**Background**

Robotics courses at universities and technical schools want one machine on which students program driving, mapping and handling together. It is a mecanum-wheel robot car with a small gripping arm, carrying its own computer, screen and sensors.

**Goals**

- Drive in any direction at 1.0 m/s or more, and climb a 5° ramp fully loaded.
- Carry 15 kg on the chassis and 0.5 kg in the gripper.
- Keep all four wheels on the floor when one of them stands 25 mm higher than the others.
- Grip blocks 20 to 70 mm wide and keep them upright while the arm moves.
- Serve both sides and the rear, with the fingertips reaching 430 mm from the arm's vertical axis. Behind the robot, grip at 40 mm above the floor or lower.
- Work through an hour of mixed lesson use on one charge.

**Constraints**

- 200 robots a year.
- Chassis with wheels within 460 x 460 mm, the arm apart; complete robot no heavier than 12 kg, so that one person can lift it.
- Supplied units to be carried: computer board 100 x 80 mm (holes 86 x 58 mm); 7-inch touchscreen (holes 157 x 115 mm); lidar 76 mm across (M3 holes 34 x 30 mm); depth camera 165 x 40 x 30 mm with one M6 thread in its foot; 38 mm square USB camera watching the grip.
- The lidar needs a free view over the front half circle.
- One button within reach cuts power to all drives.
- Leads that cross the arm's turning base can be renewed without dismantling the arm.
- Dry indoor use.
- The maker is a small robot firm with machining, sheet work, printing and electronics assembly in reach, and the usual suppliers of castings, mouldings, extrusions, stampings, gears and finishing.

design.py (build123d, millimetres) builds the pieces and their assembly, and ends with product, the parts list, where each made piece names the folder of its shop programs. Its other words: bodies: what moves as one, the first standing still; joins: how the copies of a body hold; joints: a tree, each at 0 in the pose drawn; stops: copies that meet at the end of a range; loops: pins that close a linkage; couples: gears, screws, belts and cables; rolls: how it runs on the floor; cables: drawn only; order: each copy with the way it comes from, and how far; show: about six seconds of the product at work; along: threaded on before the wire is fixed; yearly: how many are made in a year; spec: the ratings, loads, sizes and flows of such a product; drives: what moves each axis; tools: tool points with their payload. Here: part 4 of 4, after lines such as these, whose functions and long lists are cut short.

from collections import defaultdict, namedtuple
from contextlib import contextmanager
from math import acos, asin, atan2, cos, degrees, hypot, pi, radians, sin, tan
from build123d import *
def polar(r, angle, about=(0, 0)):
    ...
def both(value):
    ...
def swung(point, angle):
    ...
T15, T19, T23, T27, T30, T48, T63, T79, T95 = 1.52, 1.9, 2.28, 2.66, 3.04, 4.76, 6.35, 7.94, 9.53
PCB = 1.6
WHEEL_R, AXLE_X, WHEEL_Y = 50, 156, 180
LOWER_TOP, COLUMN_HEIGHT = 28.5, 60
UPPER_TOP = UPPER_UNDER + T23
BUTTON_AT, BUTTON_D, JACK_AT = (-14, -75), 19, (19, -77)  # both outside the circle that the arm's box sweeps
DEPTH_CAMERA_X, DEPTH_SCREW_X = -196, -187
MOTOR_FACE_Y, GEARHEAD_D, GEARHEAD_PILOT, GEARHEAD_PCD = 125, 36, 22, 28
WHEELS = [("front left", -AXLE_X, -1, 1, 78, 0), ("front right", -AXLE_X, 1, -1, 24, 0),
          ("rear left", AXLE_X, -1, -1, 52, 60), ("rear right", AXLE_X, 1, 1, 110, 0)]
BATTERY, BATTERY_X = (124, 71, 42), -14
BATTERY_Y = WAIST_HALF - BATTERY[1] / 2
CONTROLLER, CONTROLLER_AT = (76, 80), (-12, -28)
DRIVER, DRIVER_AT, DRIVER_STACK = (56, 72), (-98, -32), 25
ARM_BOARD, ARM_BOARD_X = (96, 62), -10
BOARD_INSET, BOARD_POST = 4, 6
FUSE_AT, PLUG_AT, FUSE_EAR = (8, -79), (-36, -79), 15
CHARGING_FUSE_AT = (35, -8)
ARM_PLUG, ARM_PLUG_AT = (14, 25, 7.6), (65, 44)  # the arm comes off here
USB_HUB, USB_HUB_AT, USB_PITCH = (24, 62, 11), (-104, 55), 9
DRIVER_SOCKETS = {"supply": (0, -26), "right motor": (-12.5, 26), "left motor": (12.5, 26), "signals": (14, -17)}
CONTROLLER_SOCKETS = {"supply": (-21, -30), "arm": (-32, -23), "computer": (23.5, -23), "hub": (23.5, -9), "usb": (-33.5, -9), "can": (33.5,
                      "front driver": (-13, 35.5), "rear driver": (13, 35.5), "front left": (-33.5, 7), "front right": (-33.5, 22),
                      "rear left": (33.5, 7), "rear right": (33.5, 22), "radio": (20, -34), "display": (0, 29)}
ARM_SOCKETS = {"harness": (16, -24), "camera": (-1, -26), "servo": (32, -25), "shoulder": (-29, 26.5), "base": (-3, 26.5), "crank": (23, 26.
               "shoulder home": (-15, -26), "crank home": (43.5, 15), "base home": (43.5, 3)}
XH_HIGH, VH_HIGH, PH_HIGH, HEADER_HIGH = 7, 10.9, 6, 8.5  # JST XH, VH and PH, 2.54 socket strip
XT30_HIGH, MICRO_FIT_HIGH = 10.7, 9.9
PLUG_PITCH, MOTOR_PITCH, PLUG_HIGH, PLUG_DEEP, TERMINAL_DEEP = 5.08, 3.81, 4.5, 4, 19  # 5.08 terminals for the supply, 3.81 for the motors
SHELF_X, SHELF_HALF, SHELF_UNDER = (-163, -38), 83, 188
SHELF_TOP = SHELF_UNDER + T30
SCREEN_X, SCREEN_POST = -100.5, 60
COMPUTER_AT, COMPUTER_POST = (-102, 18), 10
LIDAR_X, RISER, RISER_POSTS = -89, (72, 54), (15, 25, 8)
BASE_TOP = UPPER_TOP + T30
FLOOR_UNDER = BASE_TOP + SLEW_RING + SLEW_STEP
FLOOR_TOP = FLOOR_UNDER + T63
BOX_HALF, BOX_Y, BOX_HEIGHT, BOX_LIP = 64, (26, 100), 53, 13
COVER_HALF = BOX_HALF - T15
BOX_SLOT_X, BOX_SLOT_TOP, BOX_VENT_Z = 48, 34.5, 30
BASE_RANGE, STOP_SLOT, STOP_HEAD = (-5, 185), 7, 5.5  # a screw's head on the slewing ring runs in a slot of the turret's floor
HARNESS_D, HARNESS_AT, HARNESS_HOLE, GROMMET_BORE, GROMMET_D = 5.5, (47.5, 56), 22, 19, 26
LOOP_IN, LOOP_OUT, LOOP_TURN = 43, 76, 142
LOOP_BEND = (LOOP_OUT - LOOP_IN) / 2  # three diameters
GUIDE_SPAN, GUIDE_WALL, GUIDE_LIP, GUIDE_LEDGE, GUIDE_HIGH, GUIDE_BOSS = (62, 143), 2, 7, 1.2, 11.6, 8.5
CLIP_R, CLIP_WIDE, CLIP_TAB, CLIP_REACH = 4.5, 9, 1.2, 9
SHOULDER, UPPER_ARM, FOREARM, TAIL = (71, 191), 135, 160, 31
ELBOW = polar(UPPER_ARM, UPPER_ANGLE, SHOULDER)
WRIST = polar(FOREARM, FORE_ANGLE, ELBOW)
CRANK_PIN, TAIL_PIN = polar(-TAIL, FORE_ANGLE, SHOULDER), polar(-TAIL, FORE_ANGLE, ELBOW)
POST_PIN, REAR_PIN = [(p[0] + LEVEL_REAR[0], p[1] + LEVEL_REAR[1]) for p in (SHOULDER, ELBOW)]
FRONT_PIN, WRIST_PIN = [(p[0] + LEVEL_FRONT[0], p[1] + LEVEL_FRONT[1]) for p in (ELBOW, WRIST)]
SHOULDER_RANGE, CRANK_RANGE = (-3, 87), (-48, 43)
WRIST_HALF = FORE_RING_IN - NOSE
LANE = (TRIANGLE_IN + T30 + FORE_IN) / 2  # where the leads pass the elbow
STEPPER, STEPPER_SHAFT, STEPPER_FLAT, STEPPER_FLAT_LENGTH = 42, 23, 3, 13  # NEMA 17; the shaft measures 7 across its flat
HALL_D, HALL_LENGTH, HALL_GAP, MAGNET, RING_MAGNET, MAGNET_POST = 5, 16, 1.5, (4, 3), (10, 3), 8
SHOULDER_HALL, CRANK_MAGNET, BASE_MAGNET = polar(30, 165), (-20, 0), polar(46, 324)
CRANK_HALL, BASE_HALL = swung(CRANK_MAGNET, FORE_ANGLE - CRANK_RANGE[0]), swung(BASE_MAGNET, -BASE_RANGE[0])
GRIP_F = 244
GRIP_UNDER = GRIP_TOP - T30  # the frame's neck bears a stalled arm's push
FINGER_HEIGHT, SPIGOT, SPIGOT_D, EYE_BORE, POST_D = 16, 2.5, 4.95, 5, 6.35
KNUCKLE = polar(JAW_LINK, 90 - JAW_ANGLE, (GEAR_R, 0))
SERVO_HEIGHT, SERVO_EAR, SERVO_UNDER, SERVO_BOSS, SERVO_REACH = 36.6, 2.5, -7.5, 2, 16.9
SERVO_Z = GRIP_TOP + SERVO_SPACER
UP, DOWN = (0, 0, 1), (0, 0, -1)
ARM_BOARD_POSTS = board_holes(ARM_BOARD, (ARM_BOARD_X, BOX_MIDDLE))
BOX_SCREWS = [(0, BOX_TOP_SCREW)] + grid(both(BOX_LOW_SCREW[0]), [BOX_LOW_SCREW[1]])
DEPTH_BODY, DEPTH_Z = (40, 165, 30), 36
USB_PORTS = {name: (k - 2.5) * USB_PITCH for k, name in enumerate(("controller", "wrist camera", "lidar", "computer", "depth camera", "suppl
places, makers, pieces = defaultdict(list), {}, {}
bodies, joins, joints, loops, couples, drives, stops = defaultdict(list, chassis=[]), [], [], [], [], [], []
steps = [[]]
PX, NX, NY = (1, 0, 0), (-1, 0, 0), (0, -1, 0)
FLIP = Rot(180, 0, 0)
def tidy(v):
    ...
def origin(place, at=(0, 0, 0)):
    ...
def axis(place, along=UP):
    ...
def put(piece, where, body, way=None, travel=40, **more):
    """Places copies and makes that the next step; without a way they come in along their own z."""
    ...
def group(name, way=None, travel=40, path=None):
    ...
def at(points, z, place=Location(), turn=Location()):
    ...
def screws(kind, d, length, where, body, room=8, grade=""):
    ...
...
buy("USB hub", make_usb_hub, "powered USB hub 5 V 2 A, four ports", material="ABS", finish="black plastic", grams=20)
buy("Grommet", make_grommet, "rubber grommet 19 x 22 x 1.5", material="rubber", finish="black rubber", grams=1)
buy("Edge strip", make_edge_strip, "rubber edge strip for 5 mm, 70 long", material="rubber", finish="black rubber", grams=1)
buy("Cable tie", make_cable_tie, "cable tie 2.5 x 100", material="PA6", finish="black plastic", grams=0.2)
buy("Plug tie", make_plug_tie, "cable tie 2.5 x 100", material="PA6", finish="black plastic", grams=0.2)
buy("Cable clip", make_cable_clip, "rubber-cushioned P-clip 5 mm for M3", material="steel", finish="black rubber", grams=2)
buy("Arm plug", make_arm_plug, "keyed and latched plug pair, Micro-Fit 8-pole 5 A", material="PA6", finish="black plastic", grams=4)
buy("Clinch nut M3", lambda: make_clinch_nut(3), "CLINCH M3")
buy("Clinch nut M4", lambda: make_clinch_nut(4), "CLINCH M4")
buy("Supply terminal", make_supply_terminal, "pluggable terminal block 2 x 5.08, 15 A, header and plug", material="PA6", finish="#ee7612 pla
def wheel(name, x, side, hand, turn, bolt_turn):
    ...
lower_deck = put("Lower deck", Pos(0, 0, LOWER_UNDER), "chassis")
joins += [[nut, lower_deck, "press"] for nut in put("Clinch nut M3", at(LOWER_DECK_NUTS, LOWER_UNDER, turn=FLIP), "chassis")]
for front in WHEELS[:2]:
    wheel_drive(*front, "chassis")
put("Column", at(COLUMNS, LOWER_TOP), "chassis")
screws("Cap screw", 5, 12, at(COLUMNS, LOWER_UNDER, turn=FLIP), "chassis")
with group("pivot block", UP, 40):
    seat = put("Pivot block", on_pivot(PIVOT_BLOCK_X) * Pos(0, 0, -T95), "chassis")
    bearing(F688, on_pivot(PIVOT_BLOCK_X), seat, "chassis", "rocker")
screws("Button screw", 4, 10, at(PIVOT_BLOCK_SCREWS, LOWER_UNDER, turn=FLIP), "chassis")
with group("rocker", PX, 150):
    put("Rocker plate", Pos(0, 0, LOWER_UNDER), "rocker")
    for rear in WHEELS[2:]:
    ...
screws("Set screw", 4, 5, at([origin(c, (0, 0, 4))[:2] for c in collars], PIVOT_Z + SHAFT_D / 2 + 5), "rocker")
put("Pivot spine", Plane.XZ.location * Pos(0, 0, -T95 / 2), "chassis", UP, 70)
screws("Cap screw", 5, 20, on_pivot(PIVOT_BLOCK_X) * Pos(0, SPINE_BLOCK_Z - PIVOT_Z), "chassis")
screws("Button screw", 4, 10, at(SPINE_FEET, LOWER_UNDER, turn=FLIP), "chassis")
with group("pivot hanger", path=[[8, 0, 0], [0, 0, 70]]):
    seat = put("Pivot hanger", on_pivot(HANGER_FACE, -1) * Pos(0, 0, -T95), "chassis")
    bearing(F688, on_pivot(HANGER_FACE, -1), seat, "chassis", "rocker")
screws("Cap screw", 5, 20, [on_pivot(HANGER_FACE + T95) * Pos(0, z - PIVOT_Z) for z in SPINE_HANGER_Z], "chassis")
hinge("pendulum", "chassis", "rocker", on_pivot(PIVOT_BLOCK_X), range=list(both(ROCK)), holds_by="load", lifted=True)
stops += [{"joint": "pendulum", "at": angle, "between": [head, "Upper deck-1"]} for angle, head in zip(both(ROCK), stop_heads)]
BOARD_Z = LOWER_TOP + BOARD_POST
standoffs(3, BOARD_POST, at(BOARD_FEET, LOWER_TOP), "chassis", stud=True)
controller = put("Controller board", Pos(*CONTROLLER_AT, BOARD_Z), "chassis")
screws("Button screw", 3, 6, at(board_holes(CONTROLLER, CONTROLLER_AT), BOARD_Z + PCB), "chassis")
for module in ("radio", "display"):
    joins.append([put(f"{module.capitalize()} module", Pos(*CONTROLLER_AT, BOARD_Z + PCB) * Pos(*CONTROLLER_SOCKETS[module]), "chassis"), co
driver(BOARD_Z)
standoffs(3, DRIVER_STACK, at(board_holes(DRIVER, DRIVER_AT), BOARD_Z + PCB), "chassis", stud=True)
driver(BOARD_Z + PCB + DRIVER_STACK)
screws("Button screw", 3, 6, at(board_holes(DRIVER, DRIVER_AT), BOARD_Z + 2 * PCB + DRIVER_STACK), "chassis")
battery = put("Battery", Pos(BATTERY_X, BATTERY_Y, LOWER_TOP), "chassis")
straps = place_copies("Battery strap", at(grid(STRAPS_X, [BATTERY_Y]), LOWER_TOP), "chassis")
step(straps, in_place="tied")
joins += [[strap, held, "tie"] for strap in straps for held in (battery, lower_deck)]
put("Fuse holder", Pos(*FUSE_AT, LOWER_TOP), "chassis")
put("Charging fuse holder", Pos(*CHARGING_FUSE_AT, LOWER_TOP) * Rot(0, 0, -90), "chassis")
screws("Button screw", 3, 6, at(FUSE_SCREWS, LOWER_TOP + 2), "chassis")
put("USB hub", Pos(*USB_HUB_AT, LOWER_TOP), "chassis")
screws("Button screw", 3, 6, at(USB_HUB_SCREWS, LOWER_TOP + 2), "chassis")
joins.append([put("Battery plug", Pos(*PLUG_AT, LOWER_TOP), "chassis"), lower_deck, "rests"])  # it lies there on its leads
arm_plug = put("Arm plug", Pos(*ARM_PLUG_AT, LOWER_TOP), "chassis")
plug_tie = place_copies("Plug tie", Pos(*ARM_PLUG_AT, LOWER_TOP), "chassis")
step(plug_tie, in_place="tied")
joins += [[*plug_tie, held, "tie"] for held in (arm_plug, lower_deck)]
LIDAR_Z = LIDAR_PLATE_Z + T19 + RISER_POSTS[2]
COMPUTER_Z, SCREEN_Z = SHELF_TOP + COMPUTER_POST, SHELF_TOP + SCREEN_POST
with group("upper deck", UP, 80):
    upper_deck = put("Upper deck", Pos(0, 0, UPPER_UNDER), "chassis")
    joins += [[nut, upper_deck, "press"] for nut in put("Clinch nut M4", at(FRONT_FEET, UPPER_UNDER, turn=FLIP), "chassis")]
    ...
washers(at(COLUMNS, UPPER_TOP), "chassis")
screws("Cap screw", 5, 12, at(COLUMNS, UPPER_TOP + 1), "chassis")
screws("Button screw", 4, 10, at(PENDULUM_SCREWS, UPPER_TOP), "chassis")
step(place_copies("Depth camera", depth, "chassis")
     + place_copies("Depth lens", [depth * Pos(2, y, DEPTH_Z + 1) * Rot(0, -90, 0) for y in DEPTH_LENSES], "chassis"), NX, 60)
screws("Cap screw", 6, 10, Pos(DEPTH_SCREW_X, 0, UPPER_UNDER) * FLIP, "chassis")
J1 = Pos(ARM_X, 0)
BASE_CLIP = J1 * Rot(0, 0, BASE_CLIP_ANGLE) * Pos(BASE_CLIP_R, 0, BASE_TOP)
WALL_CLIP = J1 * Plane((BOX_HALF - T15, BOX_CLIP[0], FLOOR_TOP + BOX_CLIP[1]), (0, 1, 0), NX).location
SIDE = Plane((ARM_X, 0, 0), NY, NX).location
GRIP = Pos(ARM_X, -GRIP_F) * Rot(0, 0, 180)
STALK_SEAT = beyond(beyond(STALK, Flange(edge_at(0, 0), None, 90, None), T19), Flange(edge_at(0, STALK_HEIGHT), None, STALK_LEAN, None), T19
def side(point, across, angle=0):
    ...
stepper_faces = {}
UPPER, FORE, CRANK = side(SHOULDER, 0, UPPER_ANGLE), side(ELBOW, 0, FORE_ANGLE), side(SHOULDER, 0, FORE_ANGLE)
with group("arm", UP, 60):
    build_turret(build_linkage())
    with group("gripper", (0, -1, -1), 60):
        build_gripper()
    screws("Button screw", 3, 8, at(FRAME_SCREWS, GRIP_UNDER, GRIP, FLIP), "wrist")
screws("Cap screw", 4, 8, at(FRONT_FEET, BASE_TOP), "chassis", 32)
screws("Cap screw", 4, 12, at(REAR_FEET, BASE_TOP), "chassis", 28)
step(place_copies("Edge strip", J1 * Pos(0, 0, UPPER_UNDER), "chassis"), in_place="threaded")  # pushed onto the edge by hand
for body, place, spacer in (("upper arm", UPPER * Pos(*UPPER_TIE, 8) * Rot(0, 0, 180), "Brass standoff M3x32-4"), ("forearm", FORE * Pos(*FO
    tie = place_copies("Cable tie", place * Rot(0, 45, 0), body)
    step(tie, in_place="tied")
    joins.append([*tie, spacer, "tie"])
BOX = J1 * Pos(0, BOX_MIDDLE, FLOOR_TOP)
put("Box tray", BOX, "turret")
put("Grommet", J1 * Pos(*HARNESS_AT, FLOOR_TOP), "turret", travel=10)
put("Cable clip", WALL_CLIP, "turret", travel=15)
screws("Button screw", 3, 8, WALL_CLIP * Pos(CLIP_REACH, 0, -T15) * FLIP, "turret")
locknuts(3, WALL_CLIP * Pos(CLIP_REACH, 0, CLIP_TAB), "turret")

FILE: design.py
standoffs(3, BOARD_POST, at(ARM_BOARD_POSTS, FLOOR_TOP + T15, J1), "turret", stud=True)
put("Arm board", BOX * Pos(ARM_BOARD_X, 0, T15 + BOARD_POST), "turret")
screws("Button screw", 3, 6, at(ARM_BOARD_POSTS, FLOOR_TOP + T15 + BOARD_POST + PCB, J1), "turret")
with group("box cover", UP, 60):
    cover = put("Box cover", BOX * Pos(0, 0, BOX_HEIGHT) * Rot(0, 180, 0), "turret")
    for s in both(1):
        clinched = put("Clinch nut M3", [BOX * Pos(s * (COVER_HALF - T15), y, z) * Rot(0, -s * 90, 0) for y, z in BOX_SCREWS], "turret", travel=10)
        joins += [[nut, cover, "press"] for nut in clinched]
for s in both(1):
    screws("Button screw", 3, 5, [BOX * Pos(s * BOX_HALF, y, z) * Rot(0, s * 90, 0) for y, z in BOX_SCREWS], "turret")

hinge("base", "chassis", "turret", J1 * Pos(0, 0, FLOOR_UNDER), range=list(BASE_RANGE))
# The elbow's buffers keep upper arm and forearm 48 to 144 degrees from in line, and the controller 50 to 140; so each axis has its whole range only where the other lets it
hinge("shoulder", "turret", "upper arm", side(SHOULDER, 0), DOWN, range=list(SHOULDER_RANGE), after={"crank": 8})
hinge("crank", "turret", "crank", side(SHOULDER, 0), DOWN, range=list(CRANK_RANGE), after={"shoulder": 31})  # its buffer keeps the forearm off the wrist camera
hinge("elbow", "upper arm", "forearm", side(ELBOW, 0), DOWN)
hinge("drive rod", "crank", "drive rod", side(CRANK_PIN, -WRIST_HALF))
hinge("triangle", "upper arm", "triangle", side(ELBOW, 0))
hinge("upper level rod", "turret", "upper level rod", side(POST_PIN, 0))
hinge("wrist", "forearm", "wrist", side(WRIST, 0), DOWN)
hinge("fore level rod", "triangle", "fore level rod", side(FRONT_PIN, 0))
close_loop("drive rod", "forearm", side(TAIL_PIN, 0))
close_loop("upper level rod", "triangle", side(REAR_PIN, 0))
close_loop("fore level rod", "wrist", side(WRIST_PIN, 0))

tyres = [wheel(*w) for w in WHEELS]


# ---------------------------------------------------------------- harness

def cable(d, finish, *runs):
    """A run is a body and the corners that the cable rounds on it; between two runs it hangs free."""
    points = []
    for body, *corners in runs:
        corners = [Vector(c) for c in corners]
        legs = [b - a for a, b in zip(corners, corners[1:])]
        room = [leg.length / ((k > 0) + (k < len(legs) - 1) or 1) for k, leg in enumerate(legs)]
        reach = [0, *[min(max(5 * d, 12), *pair) for pair in zip(room, room[1:])], 0]
        for k, leg in enumerate(legs):
            marks = [reach[k], leg.length - reach[k + 1]]
            if marks[1] - marks[0] < d / 2:
                marks = [0 if k == 0 else leg.length if k == len(legs) - 1 else sum(marks) / 2]
            points += [[body, tidy(corners[k] + leg.normalized() * s), tidy(leg.normalized())] for s in marks]
    return {"d": d, "finish": finish, "through": points}


def twin(d, shift, *runs):
    """A red and a black lead, to either side of one way."""
    return [cable(d, finish, *[(body, *[Vector(c) + Vector(shift) * sign for c in corners]) for body, *corners in runs]) for finish, sign in ((RED, 1), (DARK, -1))]


def rising(point, z):
    """From a socket straight up to z."""
    return [point, (point[0], point[1], z)]


def falling(z, point):
    return rising(point, z)[::-1]


def on_controller(name, high=XH_HIGH):
    return origin(Pos(*CONTROLLER_AT, BOARD_Z + PCB), (*CONTROLLER_SOCKETS[name], high))


def on_driver(level, name, high=XH_HIGH, out=0):
    return origin(Pos(*DRIVER_AT, BOARD_Z + PCB + level * (DRIVER_STACK + PCB)) * Pos(0, out), (*DRIVER_SOCKETS[name], high))


def on_arm_board(name, high=XH_HIGH):
    return origin(BOX * Pos(ARM_BOARD_X, 0, T15 + BOARD_POST + PCB), (*ARM_SOCKETS[name], high))


def on_hub(name):
    return origin(Pos(*USB_HUB_AT, LOWER_TOP), (0, USB_PORTS[name], USB_HUB[2] - 1))


def on_computer(x, y, z):
    return origin(Pos(*COMPUTER_AT, COMPUTER_Z + PCB), (x, y, z))


def along(place, *points):
    return [origin(place, p) for p in points]


def supply_leads():
    """Battery, plug, fuse and button, then a pair to each board."""
    side_y, z = BATTERY_Y - BATTERY[1] / 2, LOWER_TOP + 4
    (px, py), (fx, fy), (bx, by) = PLUG_AT, FUSE_AT, BUTTON_AT
    leads = [cable(2.5, finish, ("chassis", (-63 + k, side_y, z), (-63 + k, py + k, z), (px - 10, py + k, z))) for finish, k in ((RED, 3), (DARK, -3))]
    leads.append(cable(2.5, RED, ("chassis", (px + 10, py + 3, z), (fx - 10, py + 3, z))))
    leads.append(cable(2.5, RED, ("chassis", (fx + 10, fy, z + 3), (fx + 22, fy, z + 3), (fx + 22, by + 4, z + 10), (bx + 4, by + 4, z + 10), (bx + 4, by + 4, UPPER_TOP - 42))))
    mouths = [Vector(on_controller("supply", PLUG_HIGH)) - (0, PLUG_DEEP, 0)] + [Vector(on_driver(level, "supply", PLUG_HIGH, 2 - TERMINAL_DEEP)) for level in (0, 1)]
    for k, mouth in enumerate(mouths):
        plus, minus = mouth - (PLUG_PITCH / 2, 0, 0), mouth + (PLUG_PITCH / 2, 0, 0)
        y, high, loop, out = py - 0.5 - 2.4 * k, (54, 58, 72)[k], px + 26 + 2 * k, -88
        down = [(plus.X + 24, by - 1 - 3 * k, high + 2), (plus.X, out - 5, plus.Z + 4)] if k else [(plus.X, by - 1, high + 2), (plus.X, by - 1, plus.Z)]
        leads.append(cable(2, RED, ("chassis", (bx - 10, by - 1, high + 2), *down, plus)))
        under = z + 11.5  # below the button's contacts
        over = [(px, y, under), (minus.X + 30, y, high - 10), (minus.X, out, minus.Z)] if k else [(minus.X, y, under)]
        leads.append(cable(2, DARK, ("chassis", (px + 10, y, z), (loop, y, z), (loop, y, under), *over, minus)))
    (cx, cy), (jx, jy), jack = CHARGING_FUSE_AT, JACK_AT, UPPER_TOP - 13
    leads.append(cable(1.8, RED, ("chassis", (cx, side_y, z), (cx, cy + 10, z))))
    leads.append(cable(1.8, RED, ("chassis", (cx, cy - 10, z + 3), (cx, -36, z + 3), (34, -56.5, 66), (jx + 1.5, -56.5, 66), *falling(66, (jx + 1.5, jy, jack)))))
    return leads + [cable(1.8, DARK, ("chassis", (4, side_y, 55), (jx - 1.5, -12, 55), *falling(55, (jx - 1.5, jy, jack))))]


def drive_leads():
    """Motors, encoders and the drivers' ribbons."""
    cap, pins, leads = MOTOR_FACE_Y - 111, (MOTOR_PITCH / 2, 0, 1), []
    right, left = [[on_driver(level, name, PLUG_HIGH, PLUG_DEEP) for level in (0, 1)] for name in ("right motor", "left motor")]
    leads += twin(1.6, pins, ("chassis", (-152, cap, 42), (-152, 3, 42), (-134, 3, 42), (-124, 15, 41), (right[0][0], 15, right[0][2]), right[0]))
    leads += twin(1.6, pins, ("chassis", (-152, -cap, 56), (-152, -2, 56), (-136, 0, 55), (-122, 18, 50), (left[0][0], 18, left[0][2]), left[0]))
    for mouth, s, z in ((right[1], 1, 72), (left[1], -1, 66)):
        leads += twin(1.6, pins, ("chassis", mouth, (mouth[0], 13, mouth[2]), (mouth[0] + 20, 13, z), (98, 13, z)),
                      ("rocker", (122, 9, z - 7), (AXLE_X, -s * 2, z - 8), (AXLE_X, s * cap, z - 8)))
    for name, x, s, *_ in WHEELS:
        end, socket = rising((x, s * (cap + 10), WHEEL_R + 19), 83), falling(83, on_controller(name))
        runs = [("chassis", *end, *socket)] if x < 0 else [("rocker", *end, (x - 25, s * (cap + 8), 83)), ("chassis", (80, s * 20, 83), (46, s * 20 - 4, 83), *socket)]
        leads.append(cable(3, DARK, *runs))
    leads.append(cable(1.2, GREY, ("chassis", *rising(on_driver(0, "signals"), 54), (-63, -46, 54), (-63, 3, 57), *falling(57, on_controller("front driver")))))
    leads.append(cable(1.2, GREY, ("chassis", *rising(on_driver(1, "signals"), 78), (-58, -46, 76), (-56, 1, 61), *falling(61, on_controller("rear driver")))))
    return leads


def tower_leads():
    """Up through the deck's opening, behind the far shelf support, and in under the computer."""
    shelf, deck, x = SHELF_TOP + 2.5, UPPER_TOP + 2.5, SHELF_X[1] + 7
    jack, usb, video, touch = on_computer(-43.5, -41, 5.5), on_computer(-8.5, -42, 4), on_computer(-27.5, -42, 4), on_computer(9.5, -42, 12)
    lidar, under = polar(38, 50, (LIDAR_X, 0)), SCREEN_Z - 9
    leads = [
        cable(4, DARK, ("chassis", *rising(on_controller("computer", VH_HIGH), 99), (-20, -10, 100), (-14, 30, 97), (-22, 54, 104), (x, 54, 130), (x, 54, shelf + 8), (-70, 36, shelf), (-120, 10, shelf),
                          (jack[0] + 22, jack[1] - 17, shelf), (jack[0], jack[1] - 17, jack[2]), jack)),
        cable(3, DARK, ("chassis", *rising(on_hub("computer"), 79), (-62, 52, 79), (x, 50, 79), (x, 45, shelf + 5), (-56, 20, shelf), (-80, 0, shelf),
                        (usb[0] + 22, usb[1] - 14, shelf), (usb[0], usb[1] - 14, usb[2]), usb)),
        cable(2.5, DARK, ("chassis", *rising(on_controller("hub"), 95), (14, 20, 97), (12, 50, 82), (-14, 79, 83), *falling(82, on_hub("supply")))),
        cable(3, DARK, ("chassis", *rising(on_hub("controller"), 76), (-66, 30, 76), (-64, -24, 72), *falling(72, on_controller("usb", PH_HIGH)))),
        cable(3, DARK, ("chassis", *rising(on_hub("lidar"), 83), (-44, 46, 83), (-46, 46, LIDAR_Z + 6), (*lidar, LIDAR_Z + 6))),
        cable(3.5, DARK, ("chassis", *rising(on_hub("depth camera"), 77), (-6, 66, 77), (0, 36, 86), (-26, 34, deck + 2), (-58, 36, deck), (-138, 42, deck),
                          (-138, 42, UPPER_TOP + DEPTH_Z), (DEPTH_CAMERA_X + DEPTH_BODY[0], 42, UPPER_TOP + DEPTH_Z))),
    ]
    for port, sx in ((video, 38), (touch, 6)):  # flat leads to the screen
        end = (SCREEN_X + sx, -83.5, SCREEN_Z - 1.5)
        leads.append(cable(0.8, DARK, ("chassis", port, (port[0], port[1] - 6, port[2]), (port[0], port[1] - 6, under), (end[0], -66, under), (end[0], -88, under), (end[0], -88, end[2]), end)))
    return leads


def base_harness():
    """From the arm's plug up through the deck and the first clip, round the rolling loop, and by the grommet and the second clip to the arm board."""
    bend, socket = LOOP_BEND, Vector(on_arm_board("harness", MICRO_FIT_HIGH))
    x, y, z = ARM_PLUG_AT[0], ARM_PLUG_AT[1] + ARM_PLUG[1] / 2, LOWER_TOP + ARM_PLUG[2] / 2
    laid, ledge = BASE_TOP + CLIP_R, FLOOR_UNDER - GUIDE_HIGH + GUIDE_LEDGE + HARNESS_D / 2
    rise = Vector(origin(BASE_CLIP, (0, -CLIP_WIDE - bend, CLIP_R - bend)))
    bay, under = Vector(x + bend, y + bend, z + 2 * bend), Vector(rise.X - bend, rise.Y, rise.Z - bend)

    def round_axis(r, angle, high, sense):
        return origin(J1, (*polar(r, angle), high)), (*polar(sense, angle + 90), 0)

    def in_clip(clip, sense):
        return [(origin(clip, (0, sense * s, CLIP_R)), axis(clip, (0, sense, 0))) for s in both(CLIP_WIDE / 2)]

    fixed = [((x, y, z), (0, 1, 0)), ((x, y + bend, z + bend), UP), (bay, PX), ((bay + under) / 2, (*polar(1, -57), 0)), (under, PX), (rise, UP),
             (origin(BASE_CLIP, (0, -CLIP_WIDE, CLIP_R)), axis(BASE_CLIP, (0, 1, 0))), *in_clip(BASE_CLIP, 1),
             (origin(BASE_CLIP, (*polar(bend, 44, (-bend, CLIP_WIDE / 2)), CLIP_R)), axis(BASE_CLIP, (*polar(1, 134), 0))), round_axis(LOOP_IN, LOOP_TURN, laid, 1),
             (origin(J1, (*swung((LOOP_IN + bend, bend), LOOP_TURN), (laid + ledge) / 2)), (*polar(1, LOOP_TURN), 0)),
             *[round_axis(LOOP_OUT, a, ledge, -1) for a in (LOOP_TURN, LOOP_TURN - 20)]]
    start, way = map(Vector, round_axis(LOOP_OUT, GUIDE_SPAN[0], ledge, -1))
    slope, wall = polar(1, 62), in_clip(WALL_CLIP, -1)
    top = Vector(wall[1][0])
    across = Vector(socket.X - top.X, socket.Y - top.Y).normalized()
    over = Vector(socket.X, socket.Y, top.Z)
    turning = [*[round_axis(LOOP_OUT, GUIDE_SPAN[0] + a, ledge, -1) for a in (40, 20, 0)],
               (start + way * bend * slope[1] + (0, 0, bend * (1 - slope[0])), way * slope[0] + (0, 0, slope[1])), *wall,
               (top + across * bend + (0, 0, bend), across), (over - across * bend + (0, 0, bend), across), (over, DOWN), (socket, DOWN)]
    return {"d": HARNESS_D, "finish": DARK, "through": [[body, tidy(p), tidy(d)] for body, marks in (("chassis", fixed), ("turret", turning)) for p, d in marks]}

def arm_leads():
    """Supply, bus and camera lead to the arm's plug; and from the arm board to the motors, and inside the links to the wrist."""
    front, (plug_x, plug_y), plug_z = BOX_Y[0], ARM_PLUG_AT, LOWER_TOP + ARM_PLUG[2] / 2

    def into_plug(k, y, z):
        return [(plug_x + 4 * k, y, z), (plug_x + 4 * k, y, plug_z), (plug_x + 4 * k, plug_y - ARM_PLUG[1] / 2, plug_z)]

    def out_of_slot(s, z):
        return along(J1, (s * BOX_SLOT_X, front + 18, z), (s * BOX_SLOT_X, front - 14, z))

    def up_the_arm(z, shift):
        """From the near slot to the wrist, beside the links' spacers."""
        turret = [*out_of_slot(-1, z), *along(SIDE, (44, z - 6, 44), (79 - shift, z - 6, 42), (77 - shift, 157 - shift, 38), (40 - shift, 154 - shift, 11.5), (36 - shift, 180, 11.5))]
        upper = ("upper arm", *along(UPPER, (30, 28 + shift, 11), (48, 34 + shift, 8), (80, 34 + shift, 8), (110, 13 + shift, LANE), (132, 12 + shift, LANE)))
        fore = ("forearm", *along(FORE, (3, 12 + shift, LANE), (26, 12 + shift, LANE), (48, 1.6 + shift, 3), (78, 1.6 + shift, 3), (100, 8 + shift, -4), (118, 9 + shift, -17.5), (140, 6 + shift, -17.5)))
        return turret, upper, fore

    leads = [cable(3, GREY, ("chassis", *rising(on_hub("wrist camera"), 76), (-14, 24, 76), *into_plug(-1, 20, 76))),
             cable(3.5, DARK, ("chassis", *rising(on_controller("arm", XT30_HIGH), 77), (-5, -36, 77), (36, -30, 66), (36, 11.5, 55), *into_plug(0, 11.5, 55))),
             cable(2.5, DARK, ("chassis", *rising(on_controller("can"), 60), (30, 10, 60), *into_plug(1, 10, 60))), base_harness()]
    for name, s, z in (("shoulder", -1, 144), ("crank", 1, 139)):
        socket, before = along(stepper_faces[name], (0, STEPPER / 2 + 3, -43), (0, STEPPER / 2 + 24, -43))
        leads.append(cable(3.5, GREY, ("turret", *rising(on_arm_board(name), 146), *out_of_slot(s, z), before, socket)))
    socket, before = along(stepper_faces["base"], (0, STEPPER / 2 + 3, -43), (2, STEPPER / 2 + 16, -43))
    leads.append(cable(3.5, GREY, ("turret", *rising(on_arm_board("base"), 150), *along(J1, (20, 44, 146)), *out_of_slot(1, 144), *along(J1, (38, -34, 140), (14, -40, 148)), before, socket)))
    crank, shoulder, base = [origin(place, (0, 0, HALL_LENGTH)) for place in places["Hall switch"]]
    homes = {"shoulder": [*out_of_slot(-1, 140), *along(SIDE, (8, 160, 46), (30, 196, 46), (SHOULDER[0] + SHOULDER_HALL[0], shoulder[2], 46)), shoulder],
             "crank": [*out_of_slot(-1, 126), *along(SIDE, (30, 130, 34), (46, 142, 12), (SHOULDER[0] + CRANK_HALL[0], crank[2] - 2, 13.5)), crank],
             "base": [*out_of_slot(1, 132), *falling(132, base)]}
    for name, way in homes.items():
        leads.append(cable(1.8, DARK, ("turret", *rising(on_arm_board(f"{name} home"), 141), *way)))

    turret, upper, fore = up_the_arm(134, 0)
    wrist = ("wrist", *along(SIDE, (WRIST[0] + 12, WRIST[1] + 8, -17), (GRIP_F - 19, WRIST[1] + 10, -14)), *along(STALK_SEAT * FLIP, (-14, 0, -14), (-14, 0, 0)))
    leads.append(cable(3, GREY, ("turret", *rising(on_arm_board("camera"), 150), *along(J1, (-14, 66, 150), (-BOX_SLOT_X, 66, 134)), *turret), upper, fore, wrist))
    turret, upper, fore = up_the_arm(137, 2.8)
    top = SERVO_Z + SERVO_UNDER + SERVO_HEIGHT
    wrist = ("wrist", *along(SIDE, (WRIST[0] + 10, WRIST[1] + 13, -19), (GRIP_F - 26, WRIST[1] + 18, -19)),
             *along(GRIP, (-17, -20, top + 12), (-25, -4, top + 8), (-25, 0, top - 4), (-20, 0, top - 4)))
    leads.append(cable(1.3, "#e8501a rubber", ("turret", *rising(on_arm_board("servo"), 138), *along(J1, (-20, 56, 138)), *turret), upper, fore, wrist))
    return leads


RED, DARK, GREY = "red rubber", "black rubber", "#b4b6b8 rubber"
# Rails
#   22.2 V, 15 A: battery, T plug, 15 A fuse, power button; then a pair of leads each to both drivers and the controller. The button cuts all drives.
#     The wheels take 10.6 A of it at most, the arm 2 A, its brakes 0.4 A and the 5 V rails 1.8 A.
#   22.2 V, 2 A: the charging socket, by its 3 A fuse, to the battery's protection board.
#   22.2 V, 2.4 A: from a 3 A fuse and an XT30 socket on the controller to the arm's plug, and by the harness's 0.5 mm2 cores to the arm board, beside CAN and the camera's USB.
#   5.16 V, 5 A: controller to computer and screen, by 0.82 mm2 cores.   5 V, 3 A: controller to its radio and the USB hub.   3.3 V: logic, encoders and home switches.
#   5 V, 3 A: arm board to the gripper's servo.
#   Sockets that are alike carry the same voltage: 5.08 terminals, XT30 and Micro-Fit the battery's, 3.81 terminals the wheel motors'; the servo has a KK, the controller's USB a PH.
#   The two 5 V leads can't be swapped: the computer's has a VH, for 10 A, and the hub's a two-pole XH, for 3 A.
# Motors and sensors
#   Front wheels: lower driver board. Rear wheels: upper one. A bridge and two leads each, 2.3 A rated; each bridge holds itself to the 7 A peak, and can brake.
#   A ribbon to the controller, whose enable switch holds all high sides off, and which keeps the sum of the four current senses within the 10.6 A:
#   all wheels at their rating together, or one at its peak. Encoders: four cores each, to the controller's counters.
#   Base, shoulder and crank steppers, 1.5 A: a TMC2226 each on the arm board, four cores. It loses 1.4 W running and 0.5 W at rest, where the current falls to 60 %,
#   and it reports a stall to the processor, which stops the move. Their Hall home switches and the servo: three cores each.
#   Shoulder and crank brakes, 0.2 A each: a transistor each on the arm board holds them open, by two more cores in the motor's lead and six-pole plug. They close when the power goes.
#   No fans.
#   Lidar, depth camera, wrist camera and controller: USB through the hub to the computer; the wrist camera's lead plugs into the arm board. Screen: flat HDMI and USB leads.
# Each lead ends in the mating plug of its socket; only the drivers' supply plugs, the battery's plug and the arm's plug are drawn
cables = supply_leads() + drive_leads() + tower_leads() + arm_leads()


def copies(piece):
    part = makers[piece]()
    return [place * part for place in places[piece]]


if __name__ == "__main__":
    assembly = Compound(children=[
        *copies("Lower deck"),  # Lower deck
        *copies("Clinch nut M3"),  # Clinch nut M3
        *copies("Motor bracket"),  # Motor bracket
        *copies("Button screw M4x12"),  # Button screw M4x12
        *copies("Locknut M4"),  # Locknut M4
        *copies("Wheel gearhead"),  # Wheel gearhead
        *copies("Wheel motor"),  # Wheel motor
        *copies("Wheel encoder"),  # Wheel encoder
        *copies("Wheel rotor"),  # Wheel rotor
        *copies("Wheel shaft"),  # Wheel shaft
        *copies("Button screw M3x8"),  # Button screw M3x8
        *copies("Column"),  # Column
        *copies("Cap screw M5x12"),  # Cap screw M5x12
        *copies("Pivot block"),  # Pivot block
        *copies("F688 outer ring"),  # F688 outer ring
        *copies("F688 inner ring"),  # F688 inner ring
        *copies("Button screw M4x10"),  # Button screw M4x10
        *copies("Rocker plate"),  # Rocker plate
        *copies("Rocker block"),  # Rocker block
        *copies("Brass standoff M4x50"),  # Brass standoff M4x50
        *copies("Cap screw M4x8"),  # Cap screw M4x8
        *copies("Pivot shaft"),  # Pivot shaft
        *copies("Set screw M4x8"),  # Set screw M4x8
        *copies("Pivot collar"),  # Pivot collar
        *copies("Set screw M4x5"),  # Set screw M4x5
        *copies("Pivot spine"),  # Pivot spine
        *copies("Cap screw M5x20"),  # Cap screw M5x20
        *copies("Pivot hanger"),  # Pivot hanger
        *copies("Brass stud standoff M3x6"),  # Brass stud standoff M3x6
        *copies("Controller board"),  # Controller board
        *copies("Button screw M3x6"),  # Button screw M3x6
        *copies("Radio module"),  # Radio module
        *copies("Display module"),  # Display module
        *copies("Driver board"),  # Driver board
        *copies("Supply terminal"),  # Supply terminal
        *copies("Brass stud standoff M3x25"),  # Brass stud standoff M3x25
        *copies("Battery"),  # Battery
        *copies("Battery strap"),  # Battery strap
        *copies("Fuse holder"),  # Fuse holder
        *copies("Charging fuse holder"),  # Charging fuse holder
        *copies("USB hub"),  # USB hub
        *copies("Battery plug"),  # Battery plug
        *copies("Arm plug"),  # Arm plug
        *copies("Plug tie"),  # Plug tie
        *copies("Upper deck"),  # Upper deck
        *copies("Clinch nut M4"),  # Clinch nut M4
        *copies("Power button"),  # Power button
        *copies("Button nut"),  # Button nut
        *copies("Contact block"),  # Contact block
        *copies("Charging socket"),  # Charging socket
        *copies("Socket nut"),  # Socket nut
        *copies("Dust cap"),  # Dust cap
        *copies("Lidar plate"),  # Lidar plate
        *copies("Nylon standoff M3x25"),  # Nylon standoff M3x25
        *copies("Lidar"),  # Lidar
        *copies("Brass stud standoff M3x8"),  # Brass stud standoff M3x8
        *copies("Riser plate"),  # Riser plate
        *copies("Brass stud standoff M3x15"),  # Brass stud standoff M3x15
        *copies("Shelf support"),  # Shelf support
        *copies("Button screw M3x10"),  # Button screw M3x10
        *copies("Nut M3"),  # Nut M3
        *copies("Shelf"),  # Shelf
        *copies("Countersunk screw M3x8"),  # Countersunk screw M3x8
        *copies("Brass stud standoff M2.5x10"),  # Brass stud standoff M2.5x10
        *copies("Computer board"),  # Computer board
        *copies("Computer heat sink"),  # Computer heat sink
        *copies("Computer sockets"),  # Computer sockets
        *copies("Button screw M2.5x6"),  # Button screw M2.5x6
        *copies("Brass stud standoff M3x60"),  # Brass stud standoff M3x60
        *copies("Screen board"),  # Screen board
        *copies("Screen panel"),  # Screen panel
        *copies("Washer M5"),  # Washer M5
        *copies("Depth camera"),  # Depth camera
        *copies("Depth lens"),  # Depth lens
        *copies("Cap screw M6x10"),  # Cap screw M6x10
        *copies("Driven arm plate"),  # Driven arm plate
        *copies("Magnet"),  # Magnet
        *copies("Shoulder hub"),  # Shoulder hub
        *copies("Countersunk screw M3x10"),  # Countersunk screw M3x10
        *copies("Brass standoff M3x32"),  # Brass standoff M3x32
        *copies("Elbow stop pin"),  # Elbow stop pin
        *copies("Elbow buffer"),  # Elbow buffer
        *copies("Elbow axle"),  # Elbow axle
        *copies("Brass spacer 1.8 mm"),  # Brass spacer 1.8 mm
        *copies("Forearm plate"),  # Forearm plate
        *copies("F623 outer ring"),  # F623 outer ring
        *copies("F623 inner ring"),  # F623 inner ring
        *copies("Brass standoff M3x20"),  # Brass standoff M3x20
        *copies("Brass spacer 3 mm"),  # Brass spacer 3 mm
        *copies("Tapped triangle"),  # Tapped triangle
        *copies("Elbow plain bearing"),  # Elbow plain bearing
        *copies("Upper level rod"),  # Upper level rod
        *copies("Plain bearing"),  # Plain bearing
        *copies("Steel spacer 4 mm"),  # Steel spacer 4 mm
        *copies("Level post"),  # Level post
        *copies("Hall switch"),  # Hall switch
        *copies("Thin nut M5"),  # Thin nut M5
        *copies("Fore level rod"),  # Fore level rod
        *copies("Wrist bracket"),  # Wrist bracket
        *copies("Steel spacer 8 mm"),  # Steel spacer 8 mm
        *copies("Button screw M3x14"),  # Button screw M3x14
        *copies("Plain triangle"),  # Plain triangle
        *copies("Drive rod"),  # Drive rod
        *copies("Tail pin"),  # Tail pin
        *copies("Crank"),  # Crank
        *copies("Crank hub"),  # Crank hub
        *copies("Idle arm plate"),  # Idle arm plate
        *copies("Cheek"),  # Cheek
        *copies("Buffer sleeve 6 mm"),  # Buffer sleeve 6 mm
        *copies("Buffer"),  # Buffer
        *copies("Stepper stator"),  # Stepper stator
        *copies("Stepper gearhead"),  # Stepper gearhead
        *copies("Stepper ring gear"),  # Stepper ring gear
        *copies("Stepper tie"),  # Stepper tie
        *copies("Gearhead screw"),  # Gearhead screw
        *copies("Stepper brake"),  # Stepper brake
        *copies("Stepper rotor"),  # Stepper rotor
        *copies("Stepper shaft"),  # Stepper shaft
        *copies("Buffer sleeve 12 mm"),  # Buffer sleeve 12 mm
        *copies("Button screw M4x16"),  # Button screw M4x16
        *copies("Set screw M5x10"),  # Set screw M5x10
        *copies("Cap screw M3x16"),  # Cap screw M3x16
        *copies("Turret plate"),  # Turret plate
        *copies("Countersunk screw M3x12"),  # Countersunk screw M3x12
        *copies("Turret floor"),  # Turret floor
        *copies("Slewing inner ring"),  # Slewing inner ring
        *copies("Slewing outer ring"),  # Slewing outer ring
        *copies("Cap screw M3x6"),  # Cap screw M3x6
        *copies("Cable guide"),  # Cable guide
        *copies("Countersunk screw M3x16"),  # Countersunk screw M3x16
        *copies("Base plate"),  # Base plate
        *copies("Base hub"),  # Base hub
        *copies("Brass standoff M3x8"),  # Brass standoff M3x8
        *copies("Countersunk screw M3x6"),  # Countersunk screw M3x6
        *copies("Ring magnet"),  # Ring magnet
        *copies("Cable clip"),  # Cable clip
        *copies("Gripper frame"),  # Gripper frame
        *copies("Camera stalk"),  # Camera stalk
        *copies("Wrist camera"),  # Wrist camera
        *copies("Locknut M3"),  # Locknut M3
        *copies("Nylon spacer 2.5 mm"),  # Nylon spacer 2.5 mm
        *copies("Servo"),  # Servo
        *copies("Servo horn"),  # Servo horn
        *copies("Pan screw M3x8"),  # Pan screw M3x8
        *copies("Horn spacer"),  # Horn spacer
        *copies("Finger plate"),  # Finger plate
        *copies("Jaw link"),  # Jaw link
        *copies("Gripper post"),  # Gripper post
        *copies("Finger"),  # Finger
        *copies("Finger sleeve"),  # Finger sleeve
        *copies("Idler link"),  # Idler link
        *copies("Pan screw M3x30"),  # Pan screw M3x30
        *copies("Spring pin"),  # Spring pin
        *copies("Idler pin"),  # Idler pin
        *copies("Servo link"),  # Servo link
        *copies("Gripper keel"),  # Gripper keel
        *copies("Cap screw M4x12"),  # Cap screw M4x12
        *copies("Edge strip"),  # Edge strip
        *copies("Cable tie"),  # Cable tie
        *copies("Box tray"),  # Box tray
        *copies("Grommet"),  # Grommet
        *copies("Arm board"),  # Arm board
        *copies("Box cover"),  # Box cover
        *copies("Button screw M3x5"),  # Button screw M3x5
        *copies("Wheel hub"),  # Wheel hub
        *copies("Right hand wheel plate"),  # Right hand wheel plate
        *copies("Wheel core"),  # Wheel core
        *copies("Cap screw M4x60"),  # Cap screw M4x60
        *copies("Roller"),  # Roller
        *copies("Roller bush"),  # Roller bush
        *copies("Roller axle"),  # Roller axle
        *copies("Cap screw M3x55"),  # Cap screw M3x55
        *copies("Left hand wheel plate"),  # Left hand wheel plate
    ])

product = {
    "name": "Mecanum robot with a three-axis arm",
    "yearly": 200,
    "pieces": pieces,
    "bodies": dict(bodies),
    "joins": joins,
    "joints": joints,
    "loops": loops,
    "couples": couples,
    "stops": stops,
    "drives": drives,
    "tools": [{"on": "Gripper frame-1", "at": origin(GRIP, (0, KNUCKLE[1] + 35, GRIP_UNDER - FINGER_HEIGHT / 2)), "payload_kg": 0.5}],
    "rolls": {"along": NX, "wheels": tyres},
    "cables": cables,
    "order": steps[0],
    "show": [
        {"move": {"roll": 250}, "seconds": 1},
        {"move": {"base": 90, "gripper": 35}, "seconds": 1.2},
        {"move": {"shoulder": 70, "crank": 35}, "seconds": 1.2},
        {"move": {"gripper": -20}, "seconds": 0.5},
        {"move": {"shoulder": 15, "crank": -20}, "seconds": 1.1},
        {"move": {"base": 170}, "seconds": 1.1},
        {"move": {"gripper": 20}, "seconds": 0.4},
    ],
    "spec": {"grams": 10440, "volts": 22.2, "watts": 260,
             "loads": [{"on": "Upper deck-1", "newtons": 150, "way": DOWN, "at": [50, 0, UPPER_TOP]}]},  # 15 kg on the chassis
}
